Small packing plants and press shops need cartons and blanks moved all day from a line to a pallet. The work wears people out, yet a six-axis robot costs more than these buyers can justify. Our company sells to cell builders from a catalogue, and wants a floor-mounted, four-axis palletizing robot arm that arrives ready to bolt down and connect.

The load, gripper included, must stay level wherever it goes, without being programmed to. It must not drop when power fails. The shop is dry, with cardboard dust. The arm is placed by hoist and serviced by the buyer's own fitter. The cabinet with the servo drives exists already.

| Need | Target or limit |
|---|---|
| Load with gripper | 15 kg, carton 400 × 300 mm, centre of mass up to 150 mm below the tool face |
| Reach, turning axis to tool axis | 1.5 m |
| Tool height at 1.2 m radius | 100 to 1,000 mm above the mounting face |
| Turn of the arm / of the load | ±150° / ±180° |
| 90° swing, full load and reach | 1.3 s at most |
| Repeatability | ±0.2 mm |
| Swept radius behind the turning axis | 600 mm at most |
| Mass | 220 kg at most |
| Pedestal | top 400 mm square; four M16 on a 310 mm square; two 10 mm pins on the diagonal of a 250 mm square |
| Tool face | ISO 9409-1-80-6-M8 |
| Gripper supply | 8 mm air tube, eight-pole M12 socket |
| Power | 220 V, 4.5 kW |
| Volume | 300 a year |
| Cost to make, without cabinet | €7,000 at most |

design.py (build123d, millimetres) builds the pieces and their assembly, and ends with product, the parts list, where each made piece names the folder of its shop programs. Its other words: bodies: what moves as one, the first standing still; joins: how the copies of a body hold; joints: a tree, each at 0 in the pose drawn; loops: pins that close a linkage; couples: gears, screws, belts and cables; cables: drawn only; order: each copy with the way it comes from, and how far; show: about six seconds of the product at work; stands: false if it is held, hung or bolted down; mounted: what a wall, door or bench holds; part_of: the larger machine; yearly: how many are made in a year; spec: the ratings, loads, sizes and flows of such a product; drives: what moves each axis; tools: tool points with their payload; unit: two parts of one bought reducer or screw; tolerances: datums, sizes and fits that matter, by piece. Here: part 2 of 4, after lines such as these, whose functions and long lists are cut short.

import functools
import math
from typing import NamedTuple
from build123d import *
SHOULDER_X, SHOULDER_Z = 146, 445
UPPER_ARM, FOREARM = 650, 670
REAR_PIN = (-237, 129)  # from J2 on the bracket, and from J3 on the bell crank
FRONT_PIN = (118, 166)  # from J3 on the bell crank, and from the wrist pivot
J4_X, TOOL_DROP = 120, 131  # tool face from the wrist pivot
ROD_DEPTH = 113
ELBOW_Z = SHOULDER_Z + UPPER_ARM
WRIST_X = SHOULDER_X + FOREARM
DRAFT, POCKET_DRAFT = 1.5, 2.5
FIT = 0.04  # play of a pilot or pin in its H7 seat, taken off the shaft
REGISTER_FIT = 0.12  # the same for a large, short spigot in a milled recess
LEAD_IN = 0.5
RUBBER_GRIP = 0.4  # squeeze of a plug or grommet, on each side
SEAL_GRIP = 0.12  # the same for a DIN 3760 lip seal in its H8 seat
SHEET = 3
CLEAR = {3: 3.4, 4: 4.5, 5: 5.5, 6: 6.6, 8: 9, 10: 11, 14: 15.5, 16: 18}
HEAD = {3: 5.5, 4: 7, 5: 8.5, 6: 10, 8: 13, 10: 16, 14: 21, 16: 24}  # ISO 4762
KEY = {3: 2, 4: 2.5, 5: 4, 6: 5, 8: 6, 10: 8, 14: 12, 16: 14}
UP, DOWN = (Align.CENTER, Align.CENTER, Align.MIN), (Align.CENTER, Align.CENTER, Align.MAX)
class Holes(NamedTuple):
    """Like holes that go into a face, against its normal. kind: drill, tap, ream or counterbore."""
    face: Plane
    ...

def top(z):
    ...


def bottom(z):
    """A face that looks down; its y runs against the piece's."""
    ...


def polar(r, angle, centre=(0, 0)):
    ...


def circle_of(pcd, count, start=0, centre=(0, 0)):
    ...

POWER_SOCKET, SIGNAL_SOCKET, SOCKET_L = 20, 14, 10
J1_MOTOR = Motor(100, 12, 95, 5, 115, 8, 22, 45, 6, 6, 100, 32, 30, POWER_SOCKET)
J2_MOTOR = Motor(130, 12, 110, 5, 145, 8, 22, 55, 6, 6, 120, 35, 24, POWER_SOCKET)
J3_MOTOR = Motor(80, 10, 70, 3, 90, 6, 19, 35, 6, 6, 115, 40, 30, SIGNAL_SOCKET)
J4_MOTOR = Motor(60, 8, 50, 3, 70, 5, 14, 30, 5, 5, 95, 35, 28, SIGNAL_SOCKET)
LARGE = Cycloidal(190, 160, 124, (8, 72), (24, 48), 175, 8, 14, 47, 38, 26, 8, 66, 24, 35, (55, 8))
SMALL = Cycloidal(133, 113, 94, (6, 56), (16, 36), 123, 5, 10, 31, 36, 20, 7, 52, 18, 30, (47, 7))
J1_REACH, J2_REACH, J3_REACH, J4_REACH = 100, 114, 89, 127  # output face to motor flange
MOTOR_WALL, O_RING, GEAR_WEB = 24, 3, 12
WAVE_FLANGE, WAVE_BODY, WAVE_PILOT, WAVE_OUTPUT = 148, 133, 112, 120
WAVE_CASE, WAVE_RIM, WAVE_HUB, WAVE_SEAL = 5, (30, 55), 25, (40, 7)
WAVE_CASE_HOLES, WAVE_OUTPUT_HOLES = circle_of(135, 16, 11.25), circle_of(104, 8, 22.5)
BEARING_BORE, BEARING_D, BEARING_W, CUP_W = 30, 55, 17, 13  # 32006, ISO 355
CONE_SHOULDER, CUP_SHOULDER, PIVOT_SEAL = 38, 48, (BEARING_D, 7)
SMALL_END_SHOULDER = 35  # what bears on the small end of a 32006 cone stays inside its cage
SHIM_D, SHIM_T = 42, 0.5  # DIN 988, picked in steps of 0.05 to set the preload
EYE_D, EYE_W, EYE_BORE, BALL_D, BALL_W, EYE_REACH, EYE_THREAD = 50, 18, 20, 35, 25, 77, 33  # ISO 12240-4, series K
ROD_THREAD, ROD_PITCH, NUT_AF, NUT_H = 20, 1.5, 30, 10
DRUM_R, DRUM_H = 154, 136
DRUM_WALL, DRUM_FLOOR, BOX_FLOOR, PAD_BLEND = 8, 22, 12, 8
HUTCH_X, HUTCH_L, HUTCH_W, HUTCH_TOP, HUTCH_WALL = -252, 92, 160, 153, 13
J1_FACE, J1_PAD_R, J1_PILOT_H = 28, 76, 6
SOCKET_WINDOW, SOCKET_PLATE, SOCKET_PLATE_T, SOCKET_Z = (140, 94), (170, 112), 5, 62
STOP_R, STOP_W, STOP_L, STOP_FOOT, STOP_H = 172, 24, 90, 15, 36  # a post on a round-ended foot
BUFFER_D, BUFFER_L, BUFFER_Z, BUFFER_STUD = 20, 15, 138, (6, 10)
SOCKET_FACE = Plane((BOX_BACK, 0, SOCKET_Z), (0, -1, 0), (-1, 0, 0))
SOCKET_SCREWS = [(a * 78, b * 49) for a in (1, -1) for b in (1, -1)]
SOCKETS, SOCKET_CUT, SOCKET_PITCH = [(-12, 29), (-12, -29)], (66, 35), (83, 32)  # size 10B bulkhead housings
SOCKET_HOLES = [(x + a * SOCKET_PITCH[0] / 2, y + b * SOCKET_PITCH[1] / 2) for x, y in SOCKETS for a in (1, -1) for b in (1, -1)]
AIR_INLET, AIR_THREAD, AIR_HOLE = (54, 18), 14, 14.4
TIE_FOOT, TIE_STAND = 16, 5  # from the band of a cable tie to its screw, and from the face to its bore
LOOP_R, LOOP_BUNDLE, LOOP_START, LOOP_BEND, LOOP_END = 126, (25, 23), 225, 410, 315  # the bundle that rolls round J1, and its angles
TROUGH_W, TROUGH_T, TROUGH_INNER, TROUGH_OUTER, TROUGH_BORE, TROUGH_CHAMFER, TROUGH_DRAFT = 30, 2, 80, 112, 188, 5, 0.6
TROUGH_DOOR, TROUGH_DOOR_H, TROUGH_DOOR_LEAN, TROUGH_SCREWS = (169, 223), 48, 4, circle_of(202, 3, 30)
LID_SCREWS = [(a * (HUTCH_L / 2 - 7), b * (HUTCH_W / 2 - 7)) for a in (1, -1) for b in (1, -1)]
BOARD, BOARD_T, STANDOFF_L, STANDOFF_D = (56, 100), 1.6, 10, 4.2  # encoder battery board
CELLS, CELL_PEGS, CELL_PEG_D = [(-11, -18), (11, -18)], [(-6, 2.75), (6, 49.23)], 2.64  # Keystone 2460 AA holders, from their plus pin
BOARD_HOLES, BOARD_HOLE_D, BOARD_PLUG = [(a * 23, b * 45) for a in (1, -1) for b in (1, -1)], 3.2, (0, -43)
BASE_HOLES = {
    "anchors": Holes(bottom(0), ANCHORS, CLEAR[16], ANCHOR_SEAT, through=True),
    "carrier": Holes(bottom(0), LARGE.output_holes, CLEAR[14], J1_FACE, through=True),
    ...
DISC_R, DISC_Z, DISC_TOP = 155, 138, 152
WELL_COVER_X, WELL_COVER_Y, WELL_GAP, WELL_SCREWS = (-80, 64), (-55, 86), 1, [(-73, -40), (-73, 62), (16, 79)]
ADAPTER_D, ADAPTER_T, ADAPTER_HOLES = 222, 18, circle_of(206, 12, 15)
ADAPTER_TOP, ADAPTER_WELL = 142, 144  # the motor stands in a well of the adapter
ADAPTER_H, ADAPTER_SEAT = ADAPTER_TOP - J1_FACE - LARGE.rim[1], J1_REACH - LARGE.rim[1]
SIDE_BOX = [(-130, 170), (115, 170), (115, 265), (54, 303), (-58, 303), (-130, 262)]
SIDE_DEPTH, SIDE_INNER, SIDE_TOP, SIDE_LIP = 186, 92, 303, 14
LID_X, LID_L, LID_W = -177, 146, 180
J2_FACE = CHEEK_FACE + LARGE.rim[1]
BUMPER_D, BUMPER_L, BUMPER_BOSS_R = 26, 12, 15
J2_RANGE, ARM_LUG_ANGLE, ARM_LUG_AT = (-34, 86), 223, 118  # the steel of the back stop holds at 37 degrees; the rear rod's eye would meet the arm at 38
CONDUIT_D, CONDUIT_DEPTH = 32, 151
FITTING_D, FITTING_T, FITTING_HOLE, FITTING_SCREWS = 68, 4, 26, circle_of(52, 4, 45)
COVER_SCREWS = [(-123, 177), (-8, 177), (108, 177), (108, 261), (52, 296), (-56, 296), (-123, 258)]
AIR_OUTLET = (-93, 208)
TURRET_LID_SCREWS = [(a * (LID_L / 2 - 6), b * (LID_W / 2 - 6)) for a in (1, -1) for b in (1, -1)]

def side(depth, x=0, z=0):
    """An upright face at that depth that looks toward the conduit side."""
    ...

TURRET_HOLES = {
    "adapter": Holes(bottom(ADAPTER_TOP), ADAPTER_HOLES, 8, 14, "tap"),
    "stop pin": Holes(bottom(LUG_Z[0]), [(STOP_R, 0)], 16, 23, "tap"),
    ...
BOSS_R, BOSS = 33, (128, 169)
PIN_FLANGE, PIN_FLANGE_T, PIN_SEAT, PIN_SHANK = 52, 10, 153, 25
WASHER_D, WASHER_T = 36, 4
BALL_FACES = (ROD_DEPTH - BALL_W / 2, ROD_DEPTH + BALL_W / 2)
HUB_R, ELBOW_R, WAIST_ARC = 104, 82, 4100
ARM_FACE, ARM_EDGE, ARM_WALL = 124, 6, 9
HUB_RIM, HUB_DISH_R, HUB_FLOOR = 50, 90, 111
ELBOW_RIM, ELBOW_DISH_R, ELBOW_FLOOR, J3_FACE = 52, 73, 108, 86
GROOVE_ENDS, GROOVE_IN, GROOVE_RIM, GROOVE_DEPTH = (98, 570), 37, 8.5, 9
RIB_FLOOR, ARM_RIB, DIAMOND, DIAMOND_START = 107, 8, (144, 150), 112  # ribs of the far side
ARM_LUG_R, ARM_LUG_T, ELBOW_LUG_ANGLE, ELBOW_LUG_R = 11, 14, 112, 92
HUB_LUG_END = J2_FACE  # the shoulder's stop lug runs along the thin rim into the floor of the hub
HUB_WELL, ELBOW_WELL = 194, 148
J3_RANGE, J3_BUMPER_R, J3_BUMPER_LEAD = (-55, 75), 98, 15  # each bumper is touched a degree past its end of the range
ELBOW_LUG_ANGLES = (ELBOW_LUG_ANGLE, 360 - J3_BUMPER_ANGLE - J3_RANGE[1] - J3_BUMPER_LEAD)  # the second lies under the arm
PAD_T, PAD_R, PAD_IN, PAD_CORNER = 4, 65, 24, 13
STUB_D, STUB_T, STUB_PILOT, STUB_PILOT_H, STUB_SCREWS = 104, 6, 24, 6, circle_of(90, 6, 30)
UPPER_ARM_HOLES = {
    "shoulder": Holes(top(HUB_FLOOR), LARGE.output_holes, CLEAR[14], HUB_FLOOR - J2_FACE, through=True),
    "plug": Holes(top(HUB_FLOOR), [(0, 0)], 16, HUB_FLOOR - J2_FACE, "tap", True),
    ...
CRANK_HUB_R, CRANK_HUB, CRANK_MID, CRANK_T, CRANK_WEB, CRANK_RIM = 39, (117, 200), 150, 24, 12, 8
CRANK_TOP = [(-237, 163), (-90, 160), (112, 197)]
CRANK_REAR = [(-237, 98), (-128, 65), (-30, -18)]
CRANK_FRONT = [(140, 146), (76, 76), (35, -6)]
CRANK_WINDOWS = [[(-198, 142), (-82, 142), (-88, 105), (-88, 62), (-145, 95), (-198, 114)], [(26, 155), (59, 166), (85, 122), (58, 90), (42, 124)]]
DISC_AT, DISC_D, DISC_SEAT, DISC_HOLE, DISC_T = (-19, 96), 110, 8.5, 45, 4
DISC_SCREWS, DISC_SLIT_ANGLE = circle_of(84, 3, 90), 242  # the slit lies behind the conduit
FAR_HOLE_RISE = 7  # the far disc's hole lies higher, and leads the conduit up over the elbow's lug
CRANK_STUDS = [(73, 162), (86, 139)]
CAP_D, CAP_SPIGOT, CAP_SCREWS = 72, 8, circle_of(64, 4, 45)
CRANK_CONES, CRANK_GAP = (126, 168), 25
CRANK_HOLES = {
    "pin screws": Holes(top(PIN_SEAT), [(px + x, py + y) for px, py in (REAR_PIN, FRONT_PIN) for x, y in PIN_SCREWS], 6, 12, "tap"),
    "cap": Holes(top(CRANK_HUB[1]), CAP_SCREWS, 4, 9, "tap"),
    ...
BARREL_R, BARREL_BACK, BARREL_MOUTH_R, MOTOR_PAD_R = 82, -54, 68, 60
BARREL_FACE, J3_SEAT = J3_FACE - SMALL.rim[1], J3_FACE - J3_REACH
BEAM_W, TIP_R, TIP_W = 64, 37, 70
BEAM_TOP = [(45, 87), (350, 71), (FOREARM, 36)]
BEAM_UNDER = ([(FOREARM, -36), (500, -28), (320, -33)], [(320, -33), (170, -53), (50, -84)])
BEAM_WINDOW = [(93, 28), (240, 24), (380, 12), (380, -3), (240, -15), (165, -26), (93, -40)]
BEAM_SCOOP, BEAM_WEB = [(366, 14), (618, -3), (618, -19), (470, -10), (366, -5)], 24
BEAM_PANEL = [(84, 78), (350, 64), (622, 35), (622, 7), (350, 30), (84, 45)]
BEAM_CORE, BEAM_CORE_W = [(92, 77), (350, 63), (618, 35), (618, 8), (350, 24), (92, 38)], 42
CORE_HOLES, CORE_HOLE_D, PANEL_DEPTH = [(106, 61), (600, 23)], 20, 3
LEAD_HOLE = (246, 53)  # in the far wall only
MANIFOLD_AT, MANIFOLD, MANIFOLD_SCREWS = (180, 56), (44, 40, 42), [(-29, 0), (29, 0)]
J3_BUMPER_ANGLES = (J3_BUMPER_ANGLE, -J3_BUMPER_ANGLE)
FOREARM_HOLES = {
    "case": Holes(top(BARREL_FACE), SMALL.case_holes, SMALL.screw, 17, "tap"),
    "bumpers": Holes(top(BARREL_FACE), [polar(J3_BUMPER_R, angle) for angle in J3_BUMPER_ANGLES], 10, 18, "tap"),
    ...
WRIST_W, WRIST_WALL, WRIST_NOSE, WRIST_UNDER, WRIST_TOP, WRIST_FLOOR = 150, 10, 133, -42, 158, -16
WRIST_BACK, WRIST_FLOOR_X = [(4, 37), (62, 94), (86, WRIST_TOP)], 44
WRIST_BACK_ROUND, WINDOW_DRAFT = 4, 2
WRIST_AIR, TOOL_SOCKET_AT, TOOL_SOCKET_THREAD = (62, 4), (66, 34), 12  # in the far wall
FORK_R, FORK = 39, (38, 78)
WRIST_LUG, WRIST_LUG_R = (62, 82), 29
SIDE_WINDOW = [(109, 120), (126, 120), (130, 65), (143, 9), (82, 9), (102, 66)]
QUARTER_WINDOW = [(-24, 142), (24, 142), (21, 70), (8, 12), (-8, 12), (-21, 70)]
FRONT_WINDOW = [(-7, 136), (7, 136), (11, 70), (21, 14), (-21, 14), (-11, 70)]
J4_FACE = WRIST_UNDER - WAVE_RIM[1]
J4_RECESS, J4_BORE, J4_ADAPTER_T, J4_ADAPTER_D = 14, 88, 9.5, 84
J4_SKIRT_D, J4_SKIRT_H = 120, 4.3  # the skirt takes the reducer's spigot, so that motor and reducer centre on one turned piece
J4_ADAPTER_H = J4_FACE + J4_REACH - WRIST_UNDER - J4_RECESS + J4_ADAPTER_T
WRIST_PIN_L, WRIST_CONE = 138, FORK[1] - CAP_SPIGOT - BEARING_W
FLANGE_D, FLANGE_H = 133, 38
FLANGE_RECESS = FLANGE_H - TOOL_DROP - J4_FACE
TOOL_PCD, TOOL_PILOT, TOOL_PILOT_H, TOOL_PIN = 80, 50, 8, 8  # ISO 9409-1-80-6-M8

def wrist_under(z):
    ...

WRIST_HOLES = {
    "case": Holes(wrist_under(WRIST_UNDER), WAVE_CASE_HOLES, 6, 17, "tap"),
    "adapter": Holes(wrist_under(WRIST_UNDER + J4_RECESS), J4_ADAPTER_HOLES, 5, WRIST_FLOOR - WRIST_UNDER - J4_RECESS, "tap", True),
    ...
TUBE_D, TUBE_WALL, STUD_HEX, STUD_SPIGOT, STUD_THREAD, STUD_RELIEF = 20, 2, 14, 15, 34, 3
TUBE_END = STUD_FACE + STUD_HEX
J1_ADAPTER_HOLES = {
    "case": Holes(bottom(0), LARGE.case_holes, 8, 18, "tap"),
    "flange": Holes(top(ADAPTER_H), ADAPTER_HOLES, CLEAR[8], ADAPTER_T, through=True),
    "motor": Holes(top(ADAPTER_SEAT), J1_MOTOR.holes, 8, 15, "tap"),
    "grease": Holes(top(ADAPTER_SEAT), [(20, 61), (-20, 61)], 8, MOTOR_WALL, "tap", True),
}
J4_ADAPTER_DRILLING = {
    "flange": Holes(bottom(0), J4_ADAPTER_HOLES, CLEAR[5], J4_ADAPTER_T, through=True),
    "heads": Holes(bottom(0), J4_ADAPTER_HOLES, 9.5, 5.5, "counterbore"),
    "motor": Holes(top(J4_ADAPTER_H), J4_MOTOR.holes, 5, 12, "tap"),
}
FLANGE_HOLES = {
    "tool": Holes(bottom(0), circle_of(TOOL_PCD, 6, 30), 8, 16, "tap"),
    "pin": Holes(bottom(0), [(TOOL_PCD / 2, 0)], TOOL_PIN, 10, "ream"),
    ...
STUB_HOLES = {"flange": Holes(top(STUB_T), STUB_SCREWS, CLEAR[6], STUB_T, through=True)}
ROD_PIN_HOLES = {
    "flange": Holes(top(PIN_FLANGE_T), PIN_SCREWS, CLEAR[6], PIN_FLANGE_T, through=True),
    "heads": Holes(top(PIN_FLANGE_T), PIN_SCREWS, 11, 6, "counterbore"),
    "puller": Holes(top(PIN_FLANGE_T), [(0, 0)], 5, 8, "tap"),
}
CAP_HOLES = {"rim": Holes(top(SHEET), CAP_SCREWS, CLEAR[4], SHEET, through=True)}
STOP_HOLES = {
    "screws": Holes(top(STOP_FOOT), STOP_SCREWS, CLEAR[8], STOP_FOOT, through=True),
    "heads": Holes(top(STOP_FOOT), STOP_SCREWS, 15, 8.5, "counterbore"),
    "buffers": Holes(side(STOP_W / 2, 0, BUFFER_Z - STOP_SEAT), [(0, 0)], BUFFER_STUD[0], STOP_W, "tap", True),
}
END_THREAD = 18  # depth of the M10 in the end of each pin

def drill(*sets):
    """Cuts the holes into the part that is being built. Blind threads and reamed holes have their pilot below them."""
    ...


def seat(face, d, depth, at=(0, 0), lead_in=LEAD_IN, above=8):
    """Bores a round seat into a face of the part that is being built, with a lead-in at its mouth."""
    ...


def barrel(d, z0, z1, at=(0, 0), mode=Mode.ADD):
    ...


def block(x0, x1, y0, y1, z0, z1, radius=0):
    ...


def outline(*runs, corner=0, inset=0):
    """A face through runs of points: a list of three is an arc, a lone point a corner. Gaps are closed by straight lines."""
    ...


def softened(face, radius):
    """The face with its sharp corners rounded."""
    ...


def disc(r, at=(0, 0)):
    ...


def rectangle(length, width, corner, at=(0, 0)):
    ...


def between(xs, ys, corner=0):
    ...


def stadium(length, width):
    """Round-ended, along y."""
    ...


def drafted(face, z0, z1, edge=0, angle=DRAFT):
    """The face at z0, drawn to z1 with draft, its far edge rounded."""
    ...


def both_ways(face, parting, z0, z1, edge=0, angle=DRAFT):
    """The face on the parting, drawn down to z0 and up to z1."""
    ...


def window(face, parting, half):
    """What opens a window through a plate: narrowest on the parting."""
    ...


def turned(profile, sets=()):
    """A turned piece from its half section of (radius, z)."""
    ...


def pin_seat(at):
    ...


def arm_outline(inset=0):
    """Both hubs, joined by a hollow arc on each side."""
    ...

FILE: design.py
def arm_cells():
    """The pockets between the diamond ribs."""
    width, pitch = DIAMOND
    with BuildSketch() as cells:
        add(arm_outline(ARM_WALL + 1))
        add([disc(HUB_R + 1), disc(ELBOW_R + 1, (0, UPPER_ARM)), lug(ELBOW_LUG_R, ELBOW_LUG_ANGLES[1], (0, UPPER_ARM), ARM_LUG_R + 1)], mode=Mode.SUBTRACT)
        for way in (1, -1):
            with Locations([(0, DIAMOND_START + k * pitch) for k in range(4)]):
                Rectangle(300, ARM_RIB, rotation=way * math.degrees(math.atan2(pitch, width)), mode=Mode.SUBTRACT)
    return [softened(Face(cell.outer_wire().offset_2d(-9).offset_2d(9)), 0) for cell in cells.faces() if cell.area > 1500]


def groove(way):
    y0, y1 = GROOVE_ENDS
    return softened((arm_outline(GROOVE_RIM) & rectangle(HUB_R, y1 - y0, 0, (way * (GROOVE_IN + HUB_R / 2), (y0 + y1) / 2))).face(), 15)


def lug(r, angle, centre=(0, 0), half=ARM_LUG_R):
    root = r - 2 * half
    face = outline((root, -half), [(r, -half), (r + half, 0), (r, half)], (root, half))
    return face.moved(Pos(*centre) * Rot(0, 0, angle))


@functools.cache
def upper_arm_casting(stock=0):
    elbow, parting = (0, UPPER_ARM), HUB_RIM + ARM_LUG_T
    with BuildPart() as arm:
        add(drafted(arm_outline(), parting, ARM_FACE, ARM_EDGE))
        add(drafted(disc(HUB_R - 0.5), parting, HUB_RIM - stock))
        add(drafted(disc(ELBOW_R - 0.5, elbow), parting, ELBOW_RIM - stock))
        add(both_ways(lug(ARM_LUG_AT, ARM_LUG_ANGLE), parting, HUB_RIM - stock, HUB_LUG_END))
        add([drafted(lug(ELBOW_LUG_R, angle, elbow), parting, ELBOW_RIM - stock) for angle in ELBOW_LUG_ANGLES])
        add([drafted(cell, parting, RIB_FLOOR, 3, POCKET_DRAFT) for cell in arm_cells()], mode=Mode.SUBTRACT)
        add([drafted(groove(way), ARM_FACE + 1, ARM_FACE - GROOVE_DEPTH, 6, 12) for way in (1, -1)], mode=Mode.SUBTRACT)
        add(drafted(disc(HUB_DISH_R), ARM_FACE + 1, HUB_FLOOR, 5, 10), mode=Mode.SUBTRACT)
        add(drafted(disc(ELBOW_DISH_R, elbow), ARM_FACE + 1, ELBOW_FLOOR, 5, 10), mode=Mode.SUBTRACT)
        if stock:
            add(drafted(disc(PAD_R + 6), HUB_FLOOR - 1, HUB_FLOOR + stock, angle=20))
            add(drafted(disc(STUB_D / 2 + 5, elbow), ELBOW_FLOOR - 1, ELBOW_FLOOR + stock, angle=20))
            add(drafted(disc(HUB_WELL / 2 - stock), HUB_RIM - stock - 1, J2_FACE - 6 - stock, 4, POCKET_DRAFT), mode=Mode.SUBTRACT)
            add(drafted(disc(ELBOW_WELL / 2 - stock, elbow), ELBOW_RIM - stock - 1, J3_FACE - 5 - stock, 4, POCKET_DRAFT), mode=Mode.SUBTRACT)
    return arm.part


def make_upper_arm():
    elbow = (0, -UPPER_ARM)
    with BuildPart() as arm:
        add(upper_arm_casting())
        seat(bottom(HUB_RIM), HUB_WELL, J2_FACE - 6 - HUB_RIM, lead_in=0)
        seat(bottom(J2_FACE - 6), LARGE.output, 6)
        seat(bottom(ELBOW_RIM), ELBOW_WELL, J3_FACE - 5 - ELBOW_RIM, elbow, 0)
        seat(bottom(J3_FACE - 5), SMALL.output, 5, elbow)
        seat(top(ELBOW_FLOOR), STUB_PILOT, STUB_PILOT_H + 1, (0, UPPER_ARM))  # blind, as the grease of J3 lies behind it
        drill(*UPPER_ARM_HOLES.values())
    return arm.part


@functools.cache
def crank_casting(stock=0):
    half, edge = CRANK_T / 2, [CRANK_REAR, CRANK_FRONT[::-1], CRANK_TOP[::-1]]
    with BuildPart() as crank:
        add(both_ways(outline(*edge, corner=8), CRANK_MID, CRANK_MID - half, CRANK_MID + half, 3))
        for way in (1, -1):
            add(drafted(outline(*edge, inset=CRANK_RIM, corner=6), CRANK_MID + way * (half + 1), CRANK_MID + way * CRANK_WEB / 2, 3, 10), mode=Mode.SUBTRACT)
        for corners in CRANK_WINDOWS:
            add(window(outline(*corners, corner=8), CRANK_MID, half), mode=Mode.SUBTRACT)
        add(both_ways(disc(CRANK_HUB_R), CRANK_MID, CRANK_HUB[0], CRANK_HUB[1] + stock))
        add(both_ways(disc(DISC_D / 2 + 1, DISC_AT), CRANK_MID, CRANK_MID - DISC_SEAT - stock, CRANK_MID + DISC_SEAT + stock, angle=3))
        for at in (REAR_PIN, FRONT_PIN):
            add(both_ways(disc(BOSS_R + 0.5, at), CRANK_MID, *BOSS, 2))
        for at in CRANK_STUDS:
            add(both_ways(disc(8, at), CRANK_MID, CRANK_MID - DISC_SEAT, CRANK_MID + DISC_SEAT, 1, 3))
        add(window(disc(DISC_HOLE / 2 + 6, (DISC_AT[0], DISC_AT[1] + FAR_HOLE_RISE / 2)), CRANK_MID, half + 2), mode=Mode.SUBTRACT)
        if stock:
            add(window(disc(CUP_SHOULDER / 2 - stock - 1), CRANK_MID, 56), mode=Mode.SUBTRACT)
    return crank.part


def make_bell_crank():
    with BuildPart() as crank:
        add(crank_casting())
        barrel(CUP_SHOULDER, *CRANK_HUB, mode=Mode.SUBTRACT)  # the shoulder between the two cups
        seat(top(CRANK_HUB[1]), BEARING_D, CRANK_HUB[1] - CRANK_CONES[1])
        seat(bottom(CRANK_HUB[0]), BEARING_D, CRANK_CONES[0] + BEARING_W - CRANK_HUB[0])
        for way in (1, -1):
            barrel(DISC_D + 2, CRANK_MID + way * DISC_SEAT, CRANK_MID + way * CRANK_T, DISC_AT, Mode.SUBTRACT)
        pin_seat(REAR_PIN)
        pin_seat(FRONT_PIN)
        drill(*CRANK_HOLES.values())
    return crank.part


@functools.cache
def forearm_skin(stock=0):
    half = BEAM_W / 2
    beam = outline(BEAM_UNDER[0], BEAM_UNDER[1], (0, -60), (0, 60), BEAM_TOP, corner=8)
    with BuildPart() as forearm:
        add(both_ways(beam, 0, -half, half, 5))
        for way in (1, -1):
            add(drafted(outline(*BEAM_PANEL, corner=8), way * (half + 2), way * (half - PANEL_DEPTH), 2, 25), mode=Mode.SUBTRACT)
            add(drafted(outline(*BEAM_SCOOP, corner=6), way * (half + 1), way * BEAM_WEB / 2, 3, 5), mode=Mode.SUBTRACT)
        add(window(outline(*BEAM_WINDOW, corner=6), 0, half + 1), mode=Mode.SUBTRACT)
        add(drafted(disc(BARREL_R + 1), 0, BARREL_FACE + stock))
        add([drafted(lug(J3_BUMPER_R, angle, half=BUMPER_BOSS_R), 0, BARREL_FACE + stock) for angle in J3_BUMPER_ANGLES])
        add(drafted(lug(ELBOW_LUG_R, ELBOW_LUG_ANGLE), 0, BARREL_FACE + stock))
        add(drafted(disc(BARREL_R + 1), 0, BARREL_BACK, 4))
        add(both_ways(disc(TIP_R + 0.5, (FOREARM, 0)), 0, -TIP_W / 2 - stock, TIP_W / 2 + stock))
        add(drafted(disc(BARREL_MOUTH_R + 2), BARREL_BACK - 1, J3_SEAT, 4, POCKET_DRAFT), mode=Mode.SUBTRACT)
        if stock:
            add(window(disc(BEARING_BORE / 2 - stock - 1.5, (FOREARM, 0)), 0, TIP_W / 2 + stock + 1), mode=Mode.SUBTRACT)
            add(drafted(disc(MOTOR_PAD_R), J3_SEAT + 1, J3_SEAT - stock, angle=20))
            add(drafted(disc(SMALL.pilot / 2 - stock), BARREL_FACE + stock + 1, J3_SEAT + 20 + stock, 4, POCKET_DRAFT), mode=Mode.SUBTRACT)
    return forearm.part


@functools.cache
def forearm_room(hole=CORE_HOLE_D):
    with BuildPart() as room:
        add(both_ways(outline(*BEAM_CORE, corner=8), 0, -BEAM_CORE_W / 2, BEAM_CORE_W / 2, 4))
        for at in CORE_HOLES:
            barrel(hole, -BEAM_W / 2 - 1, BEAM_W / 2 + 1, at)
        barrel(hole, -BEAM_W / 2 - 1, 0, LEAD_HOLE)
    return room.part


def make_forearm():
    with BuildPart() as forearm:
        add(forearm_skin())
        add(forearm_room(), mode=Mode.SUBTRACT)
        seat(top(BARREL_FACE), SMALL.pilot, BARREL_FACE - J3_SEAT - 20, lead_in=1)
        seat(top(J3_SEAT + 20), *SMALL.seal)
        barrel(SMALL.hub + 8, J3_SEAT - 1, J3_SEAT + 20, mode=Mode.SUBTRACT)
        seat(bottom(J3_SEAT), J3_MOTOR.pilot, J3_MOTOR.pilot_h + 1)
        seat(top(TIP_W / 2), BEARING_BORE, TIP_W + 1, (FOREARM, 0))
        drill(*FOREARM_HOLES.values())
    return forearm.part


def wrist_plan(half, y0, y1, back=-60):
    """The U of the wrist, seen from above."""
    plan = outline((back, -half), [(WRIST_NOSE, -half), (WRIST_NOSE + half, 0), (WRIST_NOSE, half)], (back, half))
    return drafted(plan, y0, y1, angle=0).moved(Rot(-90, 0, 0))


@functools.cache
def wrist_skin(stock=0):
    half, under = WRIST_W / 2, WRIST_UNDER - stock
    profile = outline((0, -36), (WRIST_FLOOR_X - 6, WRIST_UNDER), (WRIST_FLOOR_X, under), (230, under), (230, WRIST_TOP), WRIST_BACK[::-1])
    with BuildPart() as wrist:
        add(drafted(profile, -half - 1, half + 1, angle=0) & wrist_plan(half, -60, 200))
        fillet([e for e in wrist.edges().filter_by(GeomType.CIRCLE) if abs(e.center().Z) > half - 0.1 and e.center().X < WRIST_BACK[2][0]], WRIST_BACK_ROUND)
        add(drafted(disc(WRIST_LUG_R, FRONT_PIN), WRIST_LUG[0], WRIST_LUG[1] + stock))
        for way in (1, -1):
            add(drafted(disc(FORK_R), way * FORK[0], way * (FORK[1] + stock), angle=1))
    return wrist.part


@functools.cache
def wrist_room(stock=0):
    inner = WRIST_W / 2 - WRIST_WALL
    with BuildPart() as room:
        add(wrist_plan(inner, WRIST_FLOOR, 230))
        add(block(-60, WRIST_FLOOR_X, -60, 0, -FORK[0], FORK[0]))
        for way in (1, -1):
            add(drafted(disc(FORK_R), way * FORK[0], way * (FORK[1] + stock), angle=1), mode=Mode.SUBTRACT)
        add(drafted(disc(WRIST_LUG_R, FRONT_PIN), WRIST_LUG[0], WRIST_LUG[1] + stock), mode=Mode.SUBTRACT)
        add([drafted(outline(*SIDE_WINDOW, corner=7), way * (inner - 1), way * (inner + 12), angle=WINDOW_DRAFT) for way in (1, -1)])
        for corners, angle in ((QUARTER_WINDOW, 42), (FRONT_WINDOW, 90), (QUARTER_WINDOW, 138)):
            add(drafted(outline(*corners, corner=6), inner - 8, inner + 14, angle=WINDOW_DRAFT).moved(Pos(WRIST_NOSE, 0) * Rot(0, angle, 0)))
        add(drafted(disc(J4_BORE / 2 - stock), 10, WRIST_UNDER - WRIST_FLOOR - 2, angle=0).moved(wrist_under(WRIST_UNDER).location))
    return room.part


def make_wrist_housing():
    with BuildPart() as wrist:
        add(wrist_skin())
        add(wrist_room(), mode=Mode.SUBTRACT)
        seat(wrist_under(WRIST_UNDER), J4_SKIRT_D, J4_RECESS)
        seat(top(FORK[1]), BEARING_D, FORK[1])
        seat(bottom(-FORK[1]), BEARING_D, FORK[1])
        seat(top(WRIST_LUG[1]), EYE_BORE, WRIST_LUG[1] - WRIST_LUG[0] + 1, FRONT_PIN)
        drill(*WRIST_HOLES.values())
    return wrist.part


# ================================================================ turned pieces
# The half sections run from the axis outward along the bottom, and back along the top.
def shaft_end(d, z, way):
    """Two corners of a chamfered shaft end at z, in rising order; way is 1 at the top."""
    return [(d / 2 - LEAD_IN, z), (d / 2, z - way * LEAD_IN)][::-way]


def bore_mouth(d, z, way):
    """Two corners of a chamfered bore mouth at z, in falling order; way is 1 at the top."""
    return [(d / 2 + LEAD_IN, z), (d / 2, z - way * LEAD_IN)][::way]


def end_thread(face):
    return Holes(face, [(0, 0)], 10, END_THREAD, "tap")


def j1_adapter_section():
    under, wall, (seal_d, seal_w) = ADAPTER_H - ADAPTER_T, ADAPTER_SEAT - MOTOR_WALL, LARGE.seal
    pilot = ADAPTER_SEAT - J1_MOTOR.pilot_h - 1
    return [*shaft_end(LARGE.flange, 0, -1), (LARGE.flange / 2, under), *shaft_end(ADAPTER_D - REGISTER_FIT, under, -1), *shaft_end(ADAPTER_D - REGISTER_FIT, ADAPTER_H, 1),
            *bore_mouth(ADAPTER_WELL, ADAPTER_H, 1), (ADAPTER_WELL / 2, ADAPTER_SEAT),
            *bore_mouth(J1_MOTOR.pilot, ADAPTER_SEAT, 1), (J1_MOTOR.pilot / 2, pilot), (LARGE.hub / 2 + 5, pilot), (LARGE.hub / 2 + 5, wall + seal_w),
            (seal_d / 2, wall + seal_w), *bore_mouth(seal_d, wall, -1), (LARGE.pilot / 2, wall), *bore_mouth(LARGE.pilot, 0, -1)]


def make_j1_adapter():
    return turned(j1_adapter_section(), J1_ADAPTER_HOLES.values())


def j4_adapter_section():
    (seal_d, seal_w), pilot = WAVE_SEAL, J4_ADAPTER_H - J4_MOTOR.pilot_h - 1
    return [*shaft_end(J4_SKIRT_D - REGISTER_FIT, -J4_SKIRT_H, -1), *shaft_end(J4_SKIRT_D - REGISTER_FIT, J4_ADAPTER_T, 1), (J4_ADAPTER_D / 2, J4_ADAPTER_T), *shaft_end(J4_ADAPTER_D, J4_ADAPTER_H, 1),
            *bore_mouth(J4_MOTOR.pilot, J4_ADAPTER_H, 1), (J4_MOTOR.pilot / 2, pilot), (WAVE_HUB / 2 + 4, pilot), (WAVE_HUB / 2 + 4, seal_w), (seal_d / 2, seal_w), *bore_mouth(seal_d, 0, -1),
            (WAVE_PILOT / 2, 0), *bore_mouth(WAVE_PILOT, -J4_SKIRT_H, -1)]


def make_j4_adapter():
    return turned(j4_adapter_section(), J4_ADAPTER_DRILLING.values())


def tool_flange_section():
    """ISO 9409-1-80-6-M8 below, the reducer's output above."""
    floor = FLANGE_H - FLANGE_RECESS
    return [*shaft_end(FLANGE_D, 0, -1), *shaft_end(FLANGE_D, FLANGE_H, 1), *bore_mouth(WAVE_OUTPUT, FLANGE_H, 1), (WAVE_OUTPUT / 2, floor), (0, floor),
            (0, TOOL_PILOT_H), (TOOL_PILOT / 2, TOOL_PILOT_H), *bore_mouth(TOOL_PILOT, 0, -1)]


def make_tool_flange():
    return turned(tool_flange_section(), FLANGE_HOLES.values())


STUB_SHOULDER, STUB_END = CRANK_CONES[0] - ELBOW_FLOOR, CRANK_CONES[1] + BEARING_W - 1 - ELBOW_FLOOR


def stub_shaft_section():
    return [(0, -STUB_PILOT_H), *shaft_end(STUB_PILOT - FIT, -STUB_PILOT_H, -1), ((STUB_PILOT - FIT) / 2, 0), *shaft_end(STUB_D, 0, -1), *shaft_end(STUB_D, STUB_T, 1),
            (CONE_SHOULDER / 2, STUB_T), *shaft_end(CONE_SHOULDER, STUB_SHOULDER, 1), (BEARING_BORE / 2, STUB_SHOULDER), *shaft_end(BEARING_BORE, STUB_END, 1), (0, STUB_END)]


def make_stub_shaft():
    return turned(stub_shaft_section(), [*STUB_HOLES.values(), end_thread(top(STUB_END))])


PIN_SHOULDER, PIN_END = BALL_FACES[1] - PIN_SEAT, BALL_FACES[0] + 0.5 - PIN_SEAT


def rod_pin_section():
    return [(0, PIN_END), *shaft_end(EYE_BORE - FIT, PIN_END, -1), ((EYE_BORE - FIT) / 2, PIN_SHOULDER), *shaft_end(PIN_SHANK - FIT, PIN_SHOULDER, -1),
            ((PIN_SHANK - FIT) / 2, 0), *shaft_end(PIN_FLANGE, 0, -1), *shaft_end(PIN_FLANGE, PIN_FLANGE_T, 1), (0, PIN_FLANGE_T)]


def make_rod_pin():
    return turned(rod_pin_section(), [*ROD_PIN_HOLES.values(), end_thread(bottom(PIN_END))])


LUG_PIN_FLANGE = (54, 12)
LUG_PIN_ENDS, LUG_PIN_COLLAR = (WRIST_LUG[0] + 2 - WRIST_LUG[1], BALL_FACES[1] - 0.5 - WRIST_LUG[1]), (28, BALL_FACES[0] - WRIST_LUG[1])


def lug_pin_section():
    d, (low, high), (flange, thickness), (collar, length) = EYE_BORE - FIT, LUG_PIN_ENDS, LUG_PIN_FLANGE, LUG_PIN_COLLAR
    return [(0, low), *shaft_end(d, low, -1), (d / 2, 0), *shaft_end(flange, 0, -1), *shaft_end(flange, thickness, 1), (collar / 2, thickness),
            *shaft_end(collar, length, 1), (d / 2, length), *shaft_end(d, high, 1), (0, high)]


def make_lug_pin():
    return turned(lug_pin_section(), [end_thread(bottom(LUG_PIN_ENDS[0])), end_thread(top(LUG_PIN_ENDS[1]))])


def wrist_pin_section():
    half, d = WRIST_PIN_L / 2, BEARING_BORE - FIT / 2
    return [(0, -half), *shaft_end(d, -half, -1), *shaft_end(d, half, 1), (0, half)]


def make_wrist_pin():
    return turned(wrist_pin_section())


def sleeve_section(outside, bore, length):
    return [*shaft_end(outside, 0, -1), *shaft_end(outside, length, 1), *bore_mouth(bore, length, 1), *bore_mouth(bore, 0, -1)]


CONE_SPACER = (SMALL_END_SHOULDER, BEARING_BORE + 0.2, CRANK_GAP - SHIM_T)
WRIST_SPACER = (CONE_SHOULDER, BEARING_BORE + 0.2, WRIST_CONE - SHIM_T - TIP_W / 2)


def make_cone_spacer():
    return turned(sleeve_section(*CONE_SPACER))


def make_wrist_spacer():
    return turned(sleeve_section(*WRIST_SPACER))


def bearing_cap_section():
    spigot = BEARING_D - 0.2
    return [*shaft_end(spigot, -CAP_SPIGOT, -1), (spigot / 2, 0), (CAP_D / 2, 0), *shaft_end(CAP_D, SHEET, 1), (0, SHEET), (0, 0), (CUP_SHOULDER / 2, 0), (CUP_SHOULDER / 2, -CAP_SPIGOT)]


def make_bearing_cap():
    return turned(bearing_cap_section(), CAP_HOLES.values())


STUD_TIP, STUD_NECK, STUD_PLUG = -STUD_RELIEF - STUD_THREAD, ROD_THREAD - 2.4, TUBE_D - 2 * TUBE_WALL - 0.4

def make_rod_stud():
    """Right-hand and left-hand studs are alike but for the hand of the M20 x 1.5."""
    with BuildPart() as stud:
        with BuildSketch():
            RegularPolygon(NUT_AF / 2, 6, major_radius=False)
        extrude(amount=STUD_HEX)
        barrel(STUD_PLUG, STUD_HEX, STUD_HEX + STUD_SPIGOT)
        barrel(STUD_NECK, -STUD_RELIEF, 0)
        barrel(ROD_THREAD, STUD_TIP, -STUD_RELIEF)
        chamfer(stud.edges().sort_by(Axis.Z)[0], 1.2)
        chamfer(stud.edges().sort_by(Axis.Z)[-1], LEAD_IN)
    return stud.part


def make_right_hand_stud():
    return make_rod_stud()


def make_left_hand_stud():
    return make_rod_stud()


def ring(outside, bore, length):
    with BuildPart() as part:
        barrel(outside, 0, length)
        barrel(bore, 0, length, mode=Mode.SUBTRACT)
    return part.part


def make_rear_tube():
    return ring(TUBE_D, TUBE_D - 2 * TUBE_WALL, UPPER_ARM - 2 * TUBE_END)


def make_top_tube():
    return ring(TUBE_D, TUBE_D - 2 * TUBE_WALL, FOREARM - 2 * TUBE_END)


def make_stop_block():
    with BuildPart() as stop:
        extrude(stadium(STOP_L, STOP_W), STOP_FOOT)
        Box(STOP_W, STOP_W, STOP_H, align=UP)
        drill(*STOP_HOLES.values())
    return stop.part


# ================================================================ moulded pieces
def trough_lining():
    """The inner face of the trough's outer wall, from the rim down to the floor."""
    outer, t, c = LOOP_R + TROUGH_W / 2, TROUGH_T, TROUGH_CHAMFER
    return [(outer + (TROUGH_OUTER - c) * math.tan(math.radians(TROUGH_DRAFT)), TROUGH_OUTER), (outer, c + t / 2), (outer - c + t / 2, t)]


def trough_door():
    """The door's faces lean, because the halves of the mould shut on each other there."""
    sector = outline((0, 0), *[polar(DRUM_R + 20, angle) for angle in TROUGH_DOOR]).cut(disc(LOOP_R + TROUGH_W / 2 - TROUGH_CHAMFER - 1)).face()
    return drafted(sector, -1, TROUGH_DOOR_H, angle=TROUGH_DOOR_LEAN)


def make_loop_trough():
    """Smooth floor and walls for the bundle that rolls round J1. The bundle comes in by the door at the back."""
    inner, outer, t, c = LOOP_R - TROUGH_W / 2, LOOP_R + TROUGH_W / 2, TROUGH_T, TROUGH_CHAMFER
    lining, lean = trough_lining(), TROUGH_INNER * math.tan(math.radians(TROUGH_DRAFT))
    with BuildPart() as trough:
        add(turned([(TROUGH_BORE / 2, 0), (outer + t - c, 0), (outer + t, c), (lining[0][0] + t, TROUGH_OUTER), *lining,
                    (inner, t), (inner - lean, TROUGH_INNER), (inner - 3 + lean, TROUGH_INNER), (inner - 3, t), (TROUGH_BORE / 2, t)]))
        add(trough_door(), mode=Mode.SUBTRACT)
        drill(Holes(top(t), BASE_HOLES["trough"].at, CLEAR[4], t, through=True))
    return trough.part


# ================================================================ laser-cut pieces
def plate(face, thickness, *sets, cut_outs=()):
    with BuildPart() as part:
        with BuildSketch():
            add(face)
            for cut_out in cut_outs:
                add(cut_out, mode=Mode.SUBTRACT)
            for d, points in sets:
                with Locations(points):
                    Circle(d / 2, mode=Mode.SUBTRACT)
        extrude(amount=thickness)
    return part.part


def make_side_cover():
    return plate(outline(*SIDE_BOX, corner=4), SHEET, (CLEAR[4], COVER_SCREWS), (AIR_HOLE, [AIR_OUTLET]))


def make_turret_lid():
    return plate(rectangle(LID_L, LID_W, 4), SHEET, (CLEAR[4], TURRET_LID_SCREWS))


def make_well_cover():
    return plate(between(WELL_COVER_X, WELL_COVER_Y, 8), SHEET, (CLEAR[4], WELL_SCREWS), cut_outs=[motor_outline(J1_MOTOR, WELL_GAP)])


def make_battery_lid():
    return plate(rectangle(HUTCH_L, HUTCH_W, 6), SHEET, (CLEAR[4], LID_SCREWS), (STANDOFF_D, BOARD_HOLES))


def make_socket_plate():
    return plate(rectangle(*SOCKET_PLATE, 4), SOCKET_PLATE_T, (CLEAR[5], SOCKET_SCREWS), (4, SOCKET_HOLES), (AIR_HOLE, [AIR_INLET]),
                 cut_outs=[rectangle(*SOCKET_CUT, 2, at) for at in SOCKETS])


def conduit_disc(screw_hole, rise=0):
    """The slit lets the leads in sideways."""
    slit = rectangle(DISC_D / 2, DISC_T, 0, (DISC_D / 3, 0)).moved(Rot(0, 0, DISC_SLIT_ANGLE))
    return plate(disc(DISC_D / 2), DISC_T, (DISC_HOLE, [(0, rise)]), (screw_hole, DISC_SCREWS), cut_outs=[slit])


def make_near_disc():
    return conduit_disc(4)


def make_far_disc():
    return conduit_disc(CLEAR[4], FAR_HOLE_RISE)


def make_hub_pad():
    tip = math.sqrt(PAD_R ** 2 - PAD_IN ** 2)
    return plate(outline([(PAD_IN, -tip), (PAD_R, 0), (PAD_IN, tip)], corner=PAD_CORNER), PAD_T, (CLEAR[14] - 0.5, LARGE.output_holes[:3]))


def make_end_washer():
    return plate(disc(WASHER_D / 2), WASHER_T, (CLEAR[10], [(0, 0)]))


def make_battery_board():
    return plate(rectangle(*BOARD, 0), BOARD_T, (BOARD_HOLE_D, BOARD_HOLES), (CELL_PEG_D, [(x + a, y + b) for x, y in CELLS for a, b in CELL_PEGS]))


# ================================================================ bought pieces
def socket_key(size, z, depth):
    with BuildSketch(top(z), mode=Mode.PRIVATE) as key:
        RegularPolygon(size / 2, 6, major_radius=False)
    return Solid.extrude(key.sketch.face(), (0, 0, -depth))


@functools.cache
def cap_screw(m, length):
    with BuildPart() as screw:
        barrel(HEAD[m], 0, m)
        chamfer(screw.edges().sort_by(Axis.Z)[-1], m / 12)
        barrel(m, -length, 0)
        add(socket_key(KEY[m], m, 0.55 * m), mode=Mode.SUBTRACT)
    return screw.part


@functools.cache
def button_screw(m, length):
    with BuildPart() as screw:
        add(turned([(0, -length), (m / 2, -length), (m / 2, 0), (0.95 * m, 0), (0.95 * m, 0.1 * m), (0.75 * m, 0.38 * m), (0.42 * m, 0.55 * m), (0, 0.55 * m)]))
        add(socket_key(0.6 * m, 0.55 * m, 0.33 * m), mode=Mode.SUBTRACT)
    return screw.part


@functools.cache
def set_screw(m, length):
    with BuildPart() as screw:
        barrel(m, -length, 0)
        add(socket_key(m / 2, 0, 0.39 * length), mode=Mode.SUBTRACT)
    return screw.part


def hexagon_with_hole(across, bore, height):
    with BuildPart() as nut:
        with BuildSketch():
            RegularPolygon(across / 2, 6, major_radius=False)
            Circle(bore / 2, mode=Mode.SUBTRACT)
        extrude(amount=height)
    return nut.part


def motor_notch(m):
    return m.pcd / 2 / math.sqrt(2) - HEAD[m.screw] / 2 - 1.5


def motor_outline(m, gap=0):
    """The square of the frame, with its corners notched for the screws."""
    wide, narrow = m.flange + 2 * gap, 2 * (motor_notch(m) + gap)
    with BuildSketch(mode=Mode.PRIVATE) as frame:
        Rectangle(wide, narrow)
        Rectangle(narrow, wide)
        fillet(frame.vertices(), m.flange / 16)
    return frame.sketch.face()


def motor_section(m):
    frame = motor_outline(m)
    with BuildSketch() as section:
        add(frame)
        with PolarLocations(m.flange / 2, 4):
            with Locations([(0, k * motor_notch(m) / 2.5) for k in (-1, 0, 1)]):
                Rectangle(3, m.flange / 30, mode=Mode.SUBTRACT)
    return section.sketch.face()


def motor_sockets(m):
    """Where the power and encoder sockets stand, each with its z pointing out."""
    cap = max(0.65 * m.flange, 50) / 2
    return (Pos(m.flange / 2 + 2, 0, 0.55 * m.stator) * Rot(0, 90, 0), Pos(cap + 2, 0, m.stator + m.brake + m.encoder / 2) * Rot(0, 90, 0))


def add_socket(place, d):
    with Locations(place):
        Box(d + 6, d + 6, 6, align=DOWN)
        Cylinder(d / 2, SOCKET_L, align=UP)


def make_motor_stator(m):
    with BuildPart() as stator:
        with BuildSketch():
            Rectangle(m.flange, m.flange)
            Circle(m.pcd / 2 + 1.3 * m.screw, mode=Mode.INTERSECT)
            with Locations(m.holes):
                Circle(CLEAR[m.screw] / 2, mode=Mode.SUBTRACT)
        extrude(amount=m.plate)
        extrude(motor_section(m), m.stator)
        barrel(m.pilot - FIT, -m.pilot_h, 0)
        add_socket(motor_sockets(m)[0], m.socket)
        barrel(0.56 * m.flange + 1, m.plate + 6, m.stator - 14, mode=Mode.SUBTRACT)
        barrel(m.shaft + 0.06, -m.pilot_h, m.stator, mode=Mode.SUBTRACT)
    return stator.part


def make_motor_rotor(m):
    with BuildPart() as rotor:
        barrel(m.shaft, -m.shaft_l, m.stator + m.brake + 12)
        barrel(0.56 * m.flange, m.plate + 6.1, m.stator - 14.1)
        add(block(0, m.shaft / 2 + 0.4 * m.key, -m.key / 2, m.key / 2, 3 - m.shaft_l, -m.pilot_h - 5))  # DIN 6885 key
        barrel(m.end_screw, -m.shaft_l, 16 - m.shaft_l, mode=Mode.SUBTRACT)
    return rotor.part


def make_motor_brake(m):
    with BuildPart() as brake:
        extrude(motor_section(m).moved(Pos(0, 0, m.stator)), m.brake)
        chamfer(brake.faces().sort_by(Axis.Z)[0].outer_wire().edges(), 0.4)
        barrel(m.shaft + 1, m.stator, m.stator + m.brake, mode=Mode.SUBTRACT)
    return brake.part


def make_motor_encoder(m):
    foot = m.stator + m.brake
    with BuildPart() as encoder:
        barrel(max(0.65 * m.flange, 50), foot, foot + m.encoder)
        fillet(encoder.edges().sort_by(Axis.Z)[-1], 4)
        add_socket(motor_sockets(m)[1], SIGNAL_SOCKET)
        barrel(m.shaft + 1, foot, foot + 13, mode=Mode.SUBTRACT)
    return encoder.part


def plug_tail(d):
    return (d + 10, 0, SOCKET_L + 2 + d / 2)


def make_plug(d):
    """A keyed right-angle plug; its lead leaves along x."""
    length, _, height = plug_tail(d)
    with BuildPart() as plug:
        barrel(d + 6, 0, height + d / 2 + 1)
        with Locations(Pos(0, 0, height) * Rot(0, 90, 0)):
            Cylinder(d / 2 - 0.5, length, align=UP)
        barrel(d, 0, SOCKET_L, mode=Mode.SUBTRACT)
    return plug.part


class Cycloid(NamedTuple):
    cranks: list
    posts: list
    journal: float
    eccentric: float
    spur: float
    discs: tuple
    rear: float
    pins: float


THROW = 1


def cycloid(r):
    """The inside of a reducer, from its size."""
    crank, post = round(0.275 * r.output), round(0.31 * r.output)
    return Cycloid([(0, crank), (0, -crank)], [(post, 0), (-post, 0)], round(r.output / 7), round(r.output / 5.7), 2 * crank - r.pinion - 0.2,
                   (r.cheek + 0.5, r.cheek + r.disc + 1), r.cheek + 2 * r.disc + 1.5, r.output - 12)


def make_reducer_case(r):
    inside = cycloid(r)
    with BuildPart() as case:
        barrel(r.pilot - FIT, *r.case)
        barrel(r.flange, *r.rim)
        add(ring(r.pilot + 2, r.pilot - 1.6 * O_RING, 4).moved(Pos(0, 0, r.rim[1] + 6)), mode=Mode.SUBTRACT)
        barrel(r.output + 0.04, 0, r.cheek + 0.05, mode=Mode.SUBTRACT)
        barrel(r.output + 0.04, inside.rear - 0.05, r.case[1], mode=Mode.SUBTRACT)
        barrel(inside.pins, 0, r.case[1], mode=Mode.SUBTRACT)
        drill(Holes(top(r.rim[1]), r.case_holes, CLEAR[r.screw], r.rim[1] - r.rim[0], through=True))
    return case.part


def make_reducer_carrier(r):
    inside = cycloid(r)
    with BuildPart() as carrier:
        barrel(r.output - FIT, 0, r.cheek)
        barrel(r.output - FIT, inside.rear, r.length)
        for at in inside.posts:
            barrel(inside.eccentric, r.cheek, inside.rear, at)
        barrel(r.pinion + 0.6, 0, r.cheek, mode=Mode.SUBTRACT)
        barrel(r.hub + 3, inside.rear, r.length, mode=Mode.SUBTRACT)
        for at in inside.cranks:
            barrel(inside.spur + 1.5, 0, 13, at, Mode.SUBTRACT)
            barrel(inside.journal + 0.04, 0, r.length, at, Mode.SUBTRACT)
        for at in r.output_holes:
            barrel(r.out_screw, 0, r.cheek - 2, at, Mode.SUBTRACT)
    return carrier.part


def make_reducer_crankshaft(r):
    # With its spur gear and two opposed eccentrics; no teeth
    inside = cycloid(r)
    with BuildPart() as shaft:
        barrel(inside.spur, 4, 12.9)
        barrel(inside.journal, 4, r.length - 1)
        for z, way in zip(inside.discs, (1, -1)):
            barrel(inside.eccentric, z, z + r.disc, (way * THROW, 0))
    return shaft.part


def make_reducer_disc(r):
    # No lobes
    inside = cycloid(r)
    return plate(disc(inside.pins / 2 - THROW - 0.2), r.disc, (round(r.output / 3.1), [(0, 0)]), (inside.eccentric + 0.04, inside.cranks), (inside.eccentric + 3, inside.posts))


def couple_to(m, hub, reach):
    """Adds the keyed hub that takes a motor's shaft, with the seat of its end screw."""
    tip, mouth = reach - m.shaft_l, reach - m.pilot_h - 2
    barrel(hub, tip - GEAR_WEB, mouth)
    barrel(m.shaft + FIT / 2, tip, mouth, mode=Mode.SUBTRACT)
    add(block(0, m.shaft / 2 + 0.5 * m.key, -m.key / 2, m.key / 2, tip, mouth), mode=Mode.SUBTRACT)
    barrel(CLEAR[m.end_screw], 0, tip, mode=Mode.SUBTRACT)
    barrel(HEAD[m.end_screw] + 2, 0, tip - GEAR_WEB, mode=Mode.SUBTRACT)


def make_input_gear(r, m, reach):
    with BuildPart() as gear:
        barrel(r.pinion, 3, reach - m.shaft_l)
        couple_to(m, r.hub, reach)
    return gear.part


def make_circular_spline():
    """The case of the strain-wave unit, with the outer ring of its crossed-roller bearing."""
    with BuildPart() as case:
        barrel(WAVE_BODY, WAVE_CASE, WAVE_RIM[0])
        barrel(WAVE_FLANGE, *WAVE_RIM)
        barrel(WAVE_PILOT - FIT, WAVE_RIM[1], WAVE_RIM[1] + 4)
        for d, z in ((WAVE_OUTPUT + 0.04, 15.05), (108.1, 24), (84.2, 60)):
            barrel(d, 0, z, mode=Mode.SUBTRACT)
        barrel(116.1, 18.95, 24.05, mode=Mode.SUBTRACT)
        with Locations([(*at, WAVE_CASE) for at in WAVE_CASE_HOLES]):
            Cylinder(HEAD[6] / 2 + 0.6, WAVE_RIM[0] - WAVE_CASE, align=UP, mode=Mode.SUBTRACT)
            Cylinder(CLEAR[6] / 2, WAVE_RIM[1] - WAVE_CASE, align=UP, mode=Mode.SUBTRACT)
        with Locations([(*at, WAVE_RIM[0]) for at in circle_of(WAVE_FLANGE + 4, 16)]):
            Cylinder(5, WAVE_RIM[1] - WAVE_RIM[0], align=UP, mode=Mode.SUBTRACT)
    return case.part


def make_flexspline():
    """The cup, with the output ring of the crossed-roller bearing."""
    r = (WAVE_OUTPUT - FIT) / 2
    with BuildPart() as output:
        add(turned([(8, 0), (r, 0), (r, 15), (54, 15), (54, 19), (58, 19), (58, 24), (42, 24), (42, 57), (41, 57), (41, 24), (8, 24)]))
        for at in WAVE_OUTPUT_HOLES:
            barrel(6, 0, 14, at, Mode.SUBTRACT)
    return output.part


def make_wave_generator():
    with BuildPart() as generator:
        barrel(81.8, 43, 57)
        barrel(WAVE_HUB, 43, J4_REACH - J4_MOTOR.shaft_l)
        couple_to(J4_MOTOR, WAVE_HUB, J4_REACH)
    return generator.part


def make_lip_seal(shaft, seal):
    r, width, lip = seal[0] / 2 + SEAL_GRIP, seal[1], shaft / 2 - 0.15
    return turned([(r, 0), (r, width), (lip + 1, width), (lip, 2), (lip + 2, 1), (lip + 3, width - 2), (r - 2, width - 2), (r - 2, 0)])


def make_o_ring(r):
    with BuildPart() as o_ring:
        Torus((r.pilot - 5 + O_RING) / 2, O_RING / 2)
    return o_ring.part


def make_bearing_cone():
    """With its rollers; the large end is at z = 0."""
    return turned([(BEARING_BORE / 2, 0), (22, 0), (22, BEARING_W - CUP_W), (25.45, BEARING_W - CUP_W), (22.45, BEARING_W), (BEARING_BORE / 2, BEARING_W)])


def make_bearing_cup():
    return turned([(25.5, BEARING_W - CUP_W), (BEARING_D / 2, BEARING_W - CUP_W), (BEARING_D / 2, BEARING_W), (22.5, BEARING_W)])


def make_rod_end():
    with BuildPart() as eye:
        Cylinder(EYE_D / 2, EYE_W)
        fillet(eye.edges().filter_by(GeomType.CIRCLE), 3)
        add(turned([(0, 19), (8, 19), (13.75, 34), (13.75, EYE_REACH - 12), (17, EYE_REACH - 10), (17, EYE_REACH), (0, EYE_REACH)]).moved(Rot(0, 90, 0)))
        Sphere(BALL_D / 2, mode=Mode.SUBTRACT)
        with Locations(Pos(EYE_REACH) * Rot(0, 90, 0)):
            Cylinder(ROD_THREAD / 2, EYE_THREAD, align=DOWN, mode=Mode.SUBTRACT)
    return eye.part


def make_rod_ball():
    with BuildPart() as ball:
        Sphere(BALL_D / 2 - 0.03)
        Cylinder(BALL_D, BALL_W, mode=Mode.INTERSECT)
        Cylinder(EYE_BORE / 2, BALL_D, mode=Mode.SUBTRACT)
    return ball.part


def make_bumper():
    """A cap on the head of an M10 screw, which takes the blow."""
    r = HEAD[10] / 2 - RUBBER_GRIP
    return turned([(r, 0), (BUMPER_D / 2, 0), (BUMPER_D / 2, BUMPER_L - 1), (BUMPER_D / 2 - 1, BUMPER_L), (0, BUMPER_L), (0, 10.5), (r, 10.5)])


def make_buffer():
    stud, length = BUFFER_STUD
    return turned([(0, -length), (stud / 2, -length), (stud / 2, 0), (BUFFER_D / 2, 0), (BUFFER_D / 2, BUFFER_L - 2), (BUFFER_D / 2 - 2, BUFFER_L), (0, BUFFER_L)])


def make_bulkhead_socket():
    with BuildPart() as socket:
        add(plate(rectangle(93, 43, 4), 4, (CLEAR[4], [(a * SOCKET_PITCH[0] / 2, b * SOCKET_PITCH[1] / 2) for a in (1, -1) for b in (1, -1)])))
        add(drafted(rectangle(73, 40, 4), 0, 24, angle=0))
        add(drafted(rectangle(SOCKET_CUT[0] - 2, SOCKET_CUT[1] - 2, 2), 0, -22, angle=0))
        add(drafted(rectangle(*SOCKET_CUT, 2), 24, 12, angle=0), mode=Mode.SUBTRACT)
    return socket.part


def make_air_fitting():
    with BuildPart() as fitting:
        add(hexagon_with_hole(17, 8, 5))
        barrel(AIR_THREAD, -16, 9)
        barrel(8, -16, 9, mode=Mode.SUBTRACT)
    return fitting.part


BRANCH_L, BRANCH_PORTS, BRANCH_Z = 18, (-7, 7), -12


def make_air_branch():
    """It bears on the inside of its cover; both ports look along x."""
    with BuildPart() as branch:
        add(hexagon_with_hole(17, 8, 5).moved(Pos(0, 0, -5)))
        barrel(AIR_THREAD, 0, 12)
        add(block(-8, BRANCH_L, -14, 14, BRANCH_Z - 7, -4, 4))
        barrel(8, -5, 12, mode=Mode.SUBTRACT)
    return branch.part


def make_tool_socket():
    with BuildPart() as socket:
        add(hexagon_with_hole(15, 8, 4))
        barrel(TOOL_SOCKET_THREAD, -16, 13)
        barrel(8, 5, 13, mode=Mode.SUBTRACT)
    return socket.part


def make_conduit_fitting():
    with BuildPart() as fitting:
        add(plate(disc(FITTING_D / 2), FITTING_T, (CLEAR[4], FITTING_SCREWS)))
        barrel(CONDUIT_D + 5, 0, 12)
        barrel(CONDUIT_D + 0.5, FITTING_T, 12, mode=Mode.SUBTRACT)
        barrel(FITTING_HOLE - 2, 0, 12, mode=Mode.SUBTRACT)
    return fitting.part


def tie_height(d):
    return TIE_STAND + d / 2


def make_tie(d, width=0):
    """Round, or a saddle of that width."""
    outer, inner = (rectangle(width + more, d + more, (6 + more) / 2) if width else disc((d + more) / 2) for more in (3.6, 0.6))
    with BuildPart() as tie:
        add(plate(rectangle(11, TIE_FOOT + 10, 2, (0, -TIE_FOOT / 2)), 2, (CLEAR[4], [(0, -TIE_FOOT)])))
        add(block(-3, 3, -2.5, 2.5, 1, 4))
        add(plate(outer, 5, cut_outs=[inner]).moved(Pos(0, 2.5, tie_height(d)) * Rot(90, 0, 0)))
    return tie.part


def make_plug_block(body, screws):
    """A housing of keyed harness plugs on a screwed foot."""
    length, width, height = body
    with BuildPart() as housing:
        add(plate(rectangle(2 * screws[1][0] + 12, 22, 3), 4, (CLEAR[4], screws)))
        add(block(-length / 2, length / 2, -width / 2, width / 2, 3.5, height, 3))
    return housing.part


def make_core_plug():
    return turned([(0, 0), (0, -3), (CORE_HOLE_D / 2 - 3, -3), (CORE_HOLE_D / 2 - 3, -7), (CORE_HOLE_D / 2 + RUBBER_GRIP, -7), (CORE_HOLE_D / 2 + RUBBER_GRIP, 0)])


def make_grommet(hole, wall, lip):
    r = hole / 2
    return turned([(r - wall, lip), (r - wall, -5), (r + RUBBER_GRIP, -5), (r + RUBBER_GRIP, 0), (r + lip, 0), (r + lip, lip)])


def make_dowel():
    return turned([(0, 0), (3.2, 0), (4, 0.8), (4, 19.2), (3.2, 20), (0, 20)])


# ================================================================ places
OVER, ALONG_X = Rot(180, 0, 0), Rot(0, 90, 0)
SHOULDER = Pos(SHOULDER_X, 0, SHOULDER_Z) * Rot(90, 0, 0)
ELBOW = Pos(SHOULDER_X, 0, ELBOW_Z) * Rot(90, 0, 0)
WRIST = Pos(WRIST_X, 0, ELBOW_Z) * Rot(90, 0, 0)
BRACKET = SHOULDER * Pos(*REAR_PIN)
PINS = [BRACKET, ELBOW * Pos(*REAR_PIN), ELBOW * Pos(*FRONT_PIN)]
LUG_PIN = WRIST * Pos(*FRONT_PIN)
EYES = [place * Pos(0, 0, ROD_DEPTH) * Rot(0, 0, angle) for place, angle in zip([*PINS, LUG_PIN], (90, 270, 0, 180))]
J1 = Pos(0, 0, J1_FACE)
J2 = SHOULDER * Pos(0, 0, J2_FACE) * OVER
J3 = ELBOW * Pos(0, 0, J3_FACE) * OVER
J4 = Pos(WRIST_X + J4_X, 0, ELBOW_Z + J4_FACE)
J1_SHAFT, J2_SHAFT, J3_SHAFT, J4_SHAFT = J1 * Rot(0, 0, 180), J2 * Rot(0, 0, 180), J3 * Rot(0, 0, 270), J4 * Rot(0, 0, 180)
M1, M2, M3, M4 = (shaft * Pos(0, 0, reach) for shaft, reach in ((J1_SHAFT, J1_REACH), (J2_SHAFT, J2_REACH), (J3_SHAFT, J3_REACH), (J4_SHAFT, J4_REACH)))
PLUGS = {name: [place * socket * Rot(0, 0, tail) for socket, tail in zip(motor_sockets(motor), tails)]
         for name, place, motor, tails in (("J1", M1, J1_MOTOR, (90, -90)), ("J2", M2, J2_MOTOR, (-90, -90)), ("J3", M3, J3_MOTOR, (90, 90)), ("J4", M4, J4_MOTOR, (0, 0)))}
J1_ADAPTER = J1 * Pos(0, 0, LARGE.rim[1])
J4_ADAPTER = J4 * Pos(0, 0, J4_REACH - J4_ADAPTER_H)
TOOL = Pos(WRIST_X + J4_X, 0, ELBOW_Z - TOOL_DROP)
BATTERY_LID = Pos(HUTCH_X, 0, HUTCH_TOP)
BOARD_PLACE = BATTERY_LID * Pos(0, 0, SHEET - STANDOFF_L) * OVER
PANEL = SOCKET_FACE.location * Pos(0, 0, SOCKET_PLATE_T)
COVER = side(SIDE_DEPTH).location
JUNCTION_PLACE = TURRET_HOLES["junction"].face.location
MANIFOLD_PLACE = ELBOW * Pos(*MANIFOLD_AT, PANEL_DEPTH - BEAM_W / 2) * OVER
BEARINGS = [ELBOW * Pos(0, 0, CRANK_CONES[0]), ELBOW * Pos(0, 0, CRANK_CONES[1] + BEARING_W) * OVER, WRIST * Pos(0, 0, WRIST_CONE), WRIST * OVER * Pos(0, 0, WRIST_CONE)]
CAPS = [ELBOW * Pos(0, 0, CRANK_HUB[1]), WRIST * Pos(0, 0, FORK[1]), WRIST * OVER * Pos(0, 0, FORK[1])]
WASHERS = [*[pin * Pos(0, 0, BALL_FACES[0]) * OVER for pin in PINS], LUG_PIN * Pos(0, 0, BALL_FACES[1]), LUG_PIN * Pos(0, 0, WRIST_LUG[0]) * OVER, ELBOW * Pos(0, 0, CRANK_CONES[1] + BEARING_W)]
WRIST_SIDES = [WRIST, WRIST * OVER]
LOOP_TIES = [Pos(*polar(LOOP_R, LOOP_START), DRUM_FLOOR + TROUGH_T) * Rot(0, 0, LOOP_START), Pos(*polar(LOOP_R, LOOP_END), DISC_Z) * Rot(0, 0, LOOP_END) * OVER]
LEAD_TIE = TURRET_HOLES["lead tie"].face.location
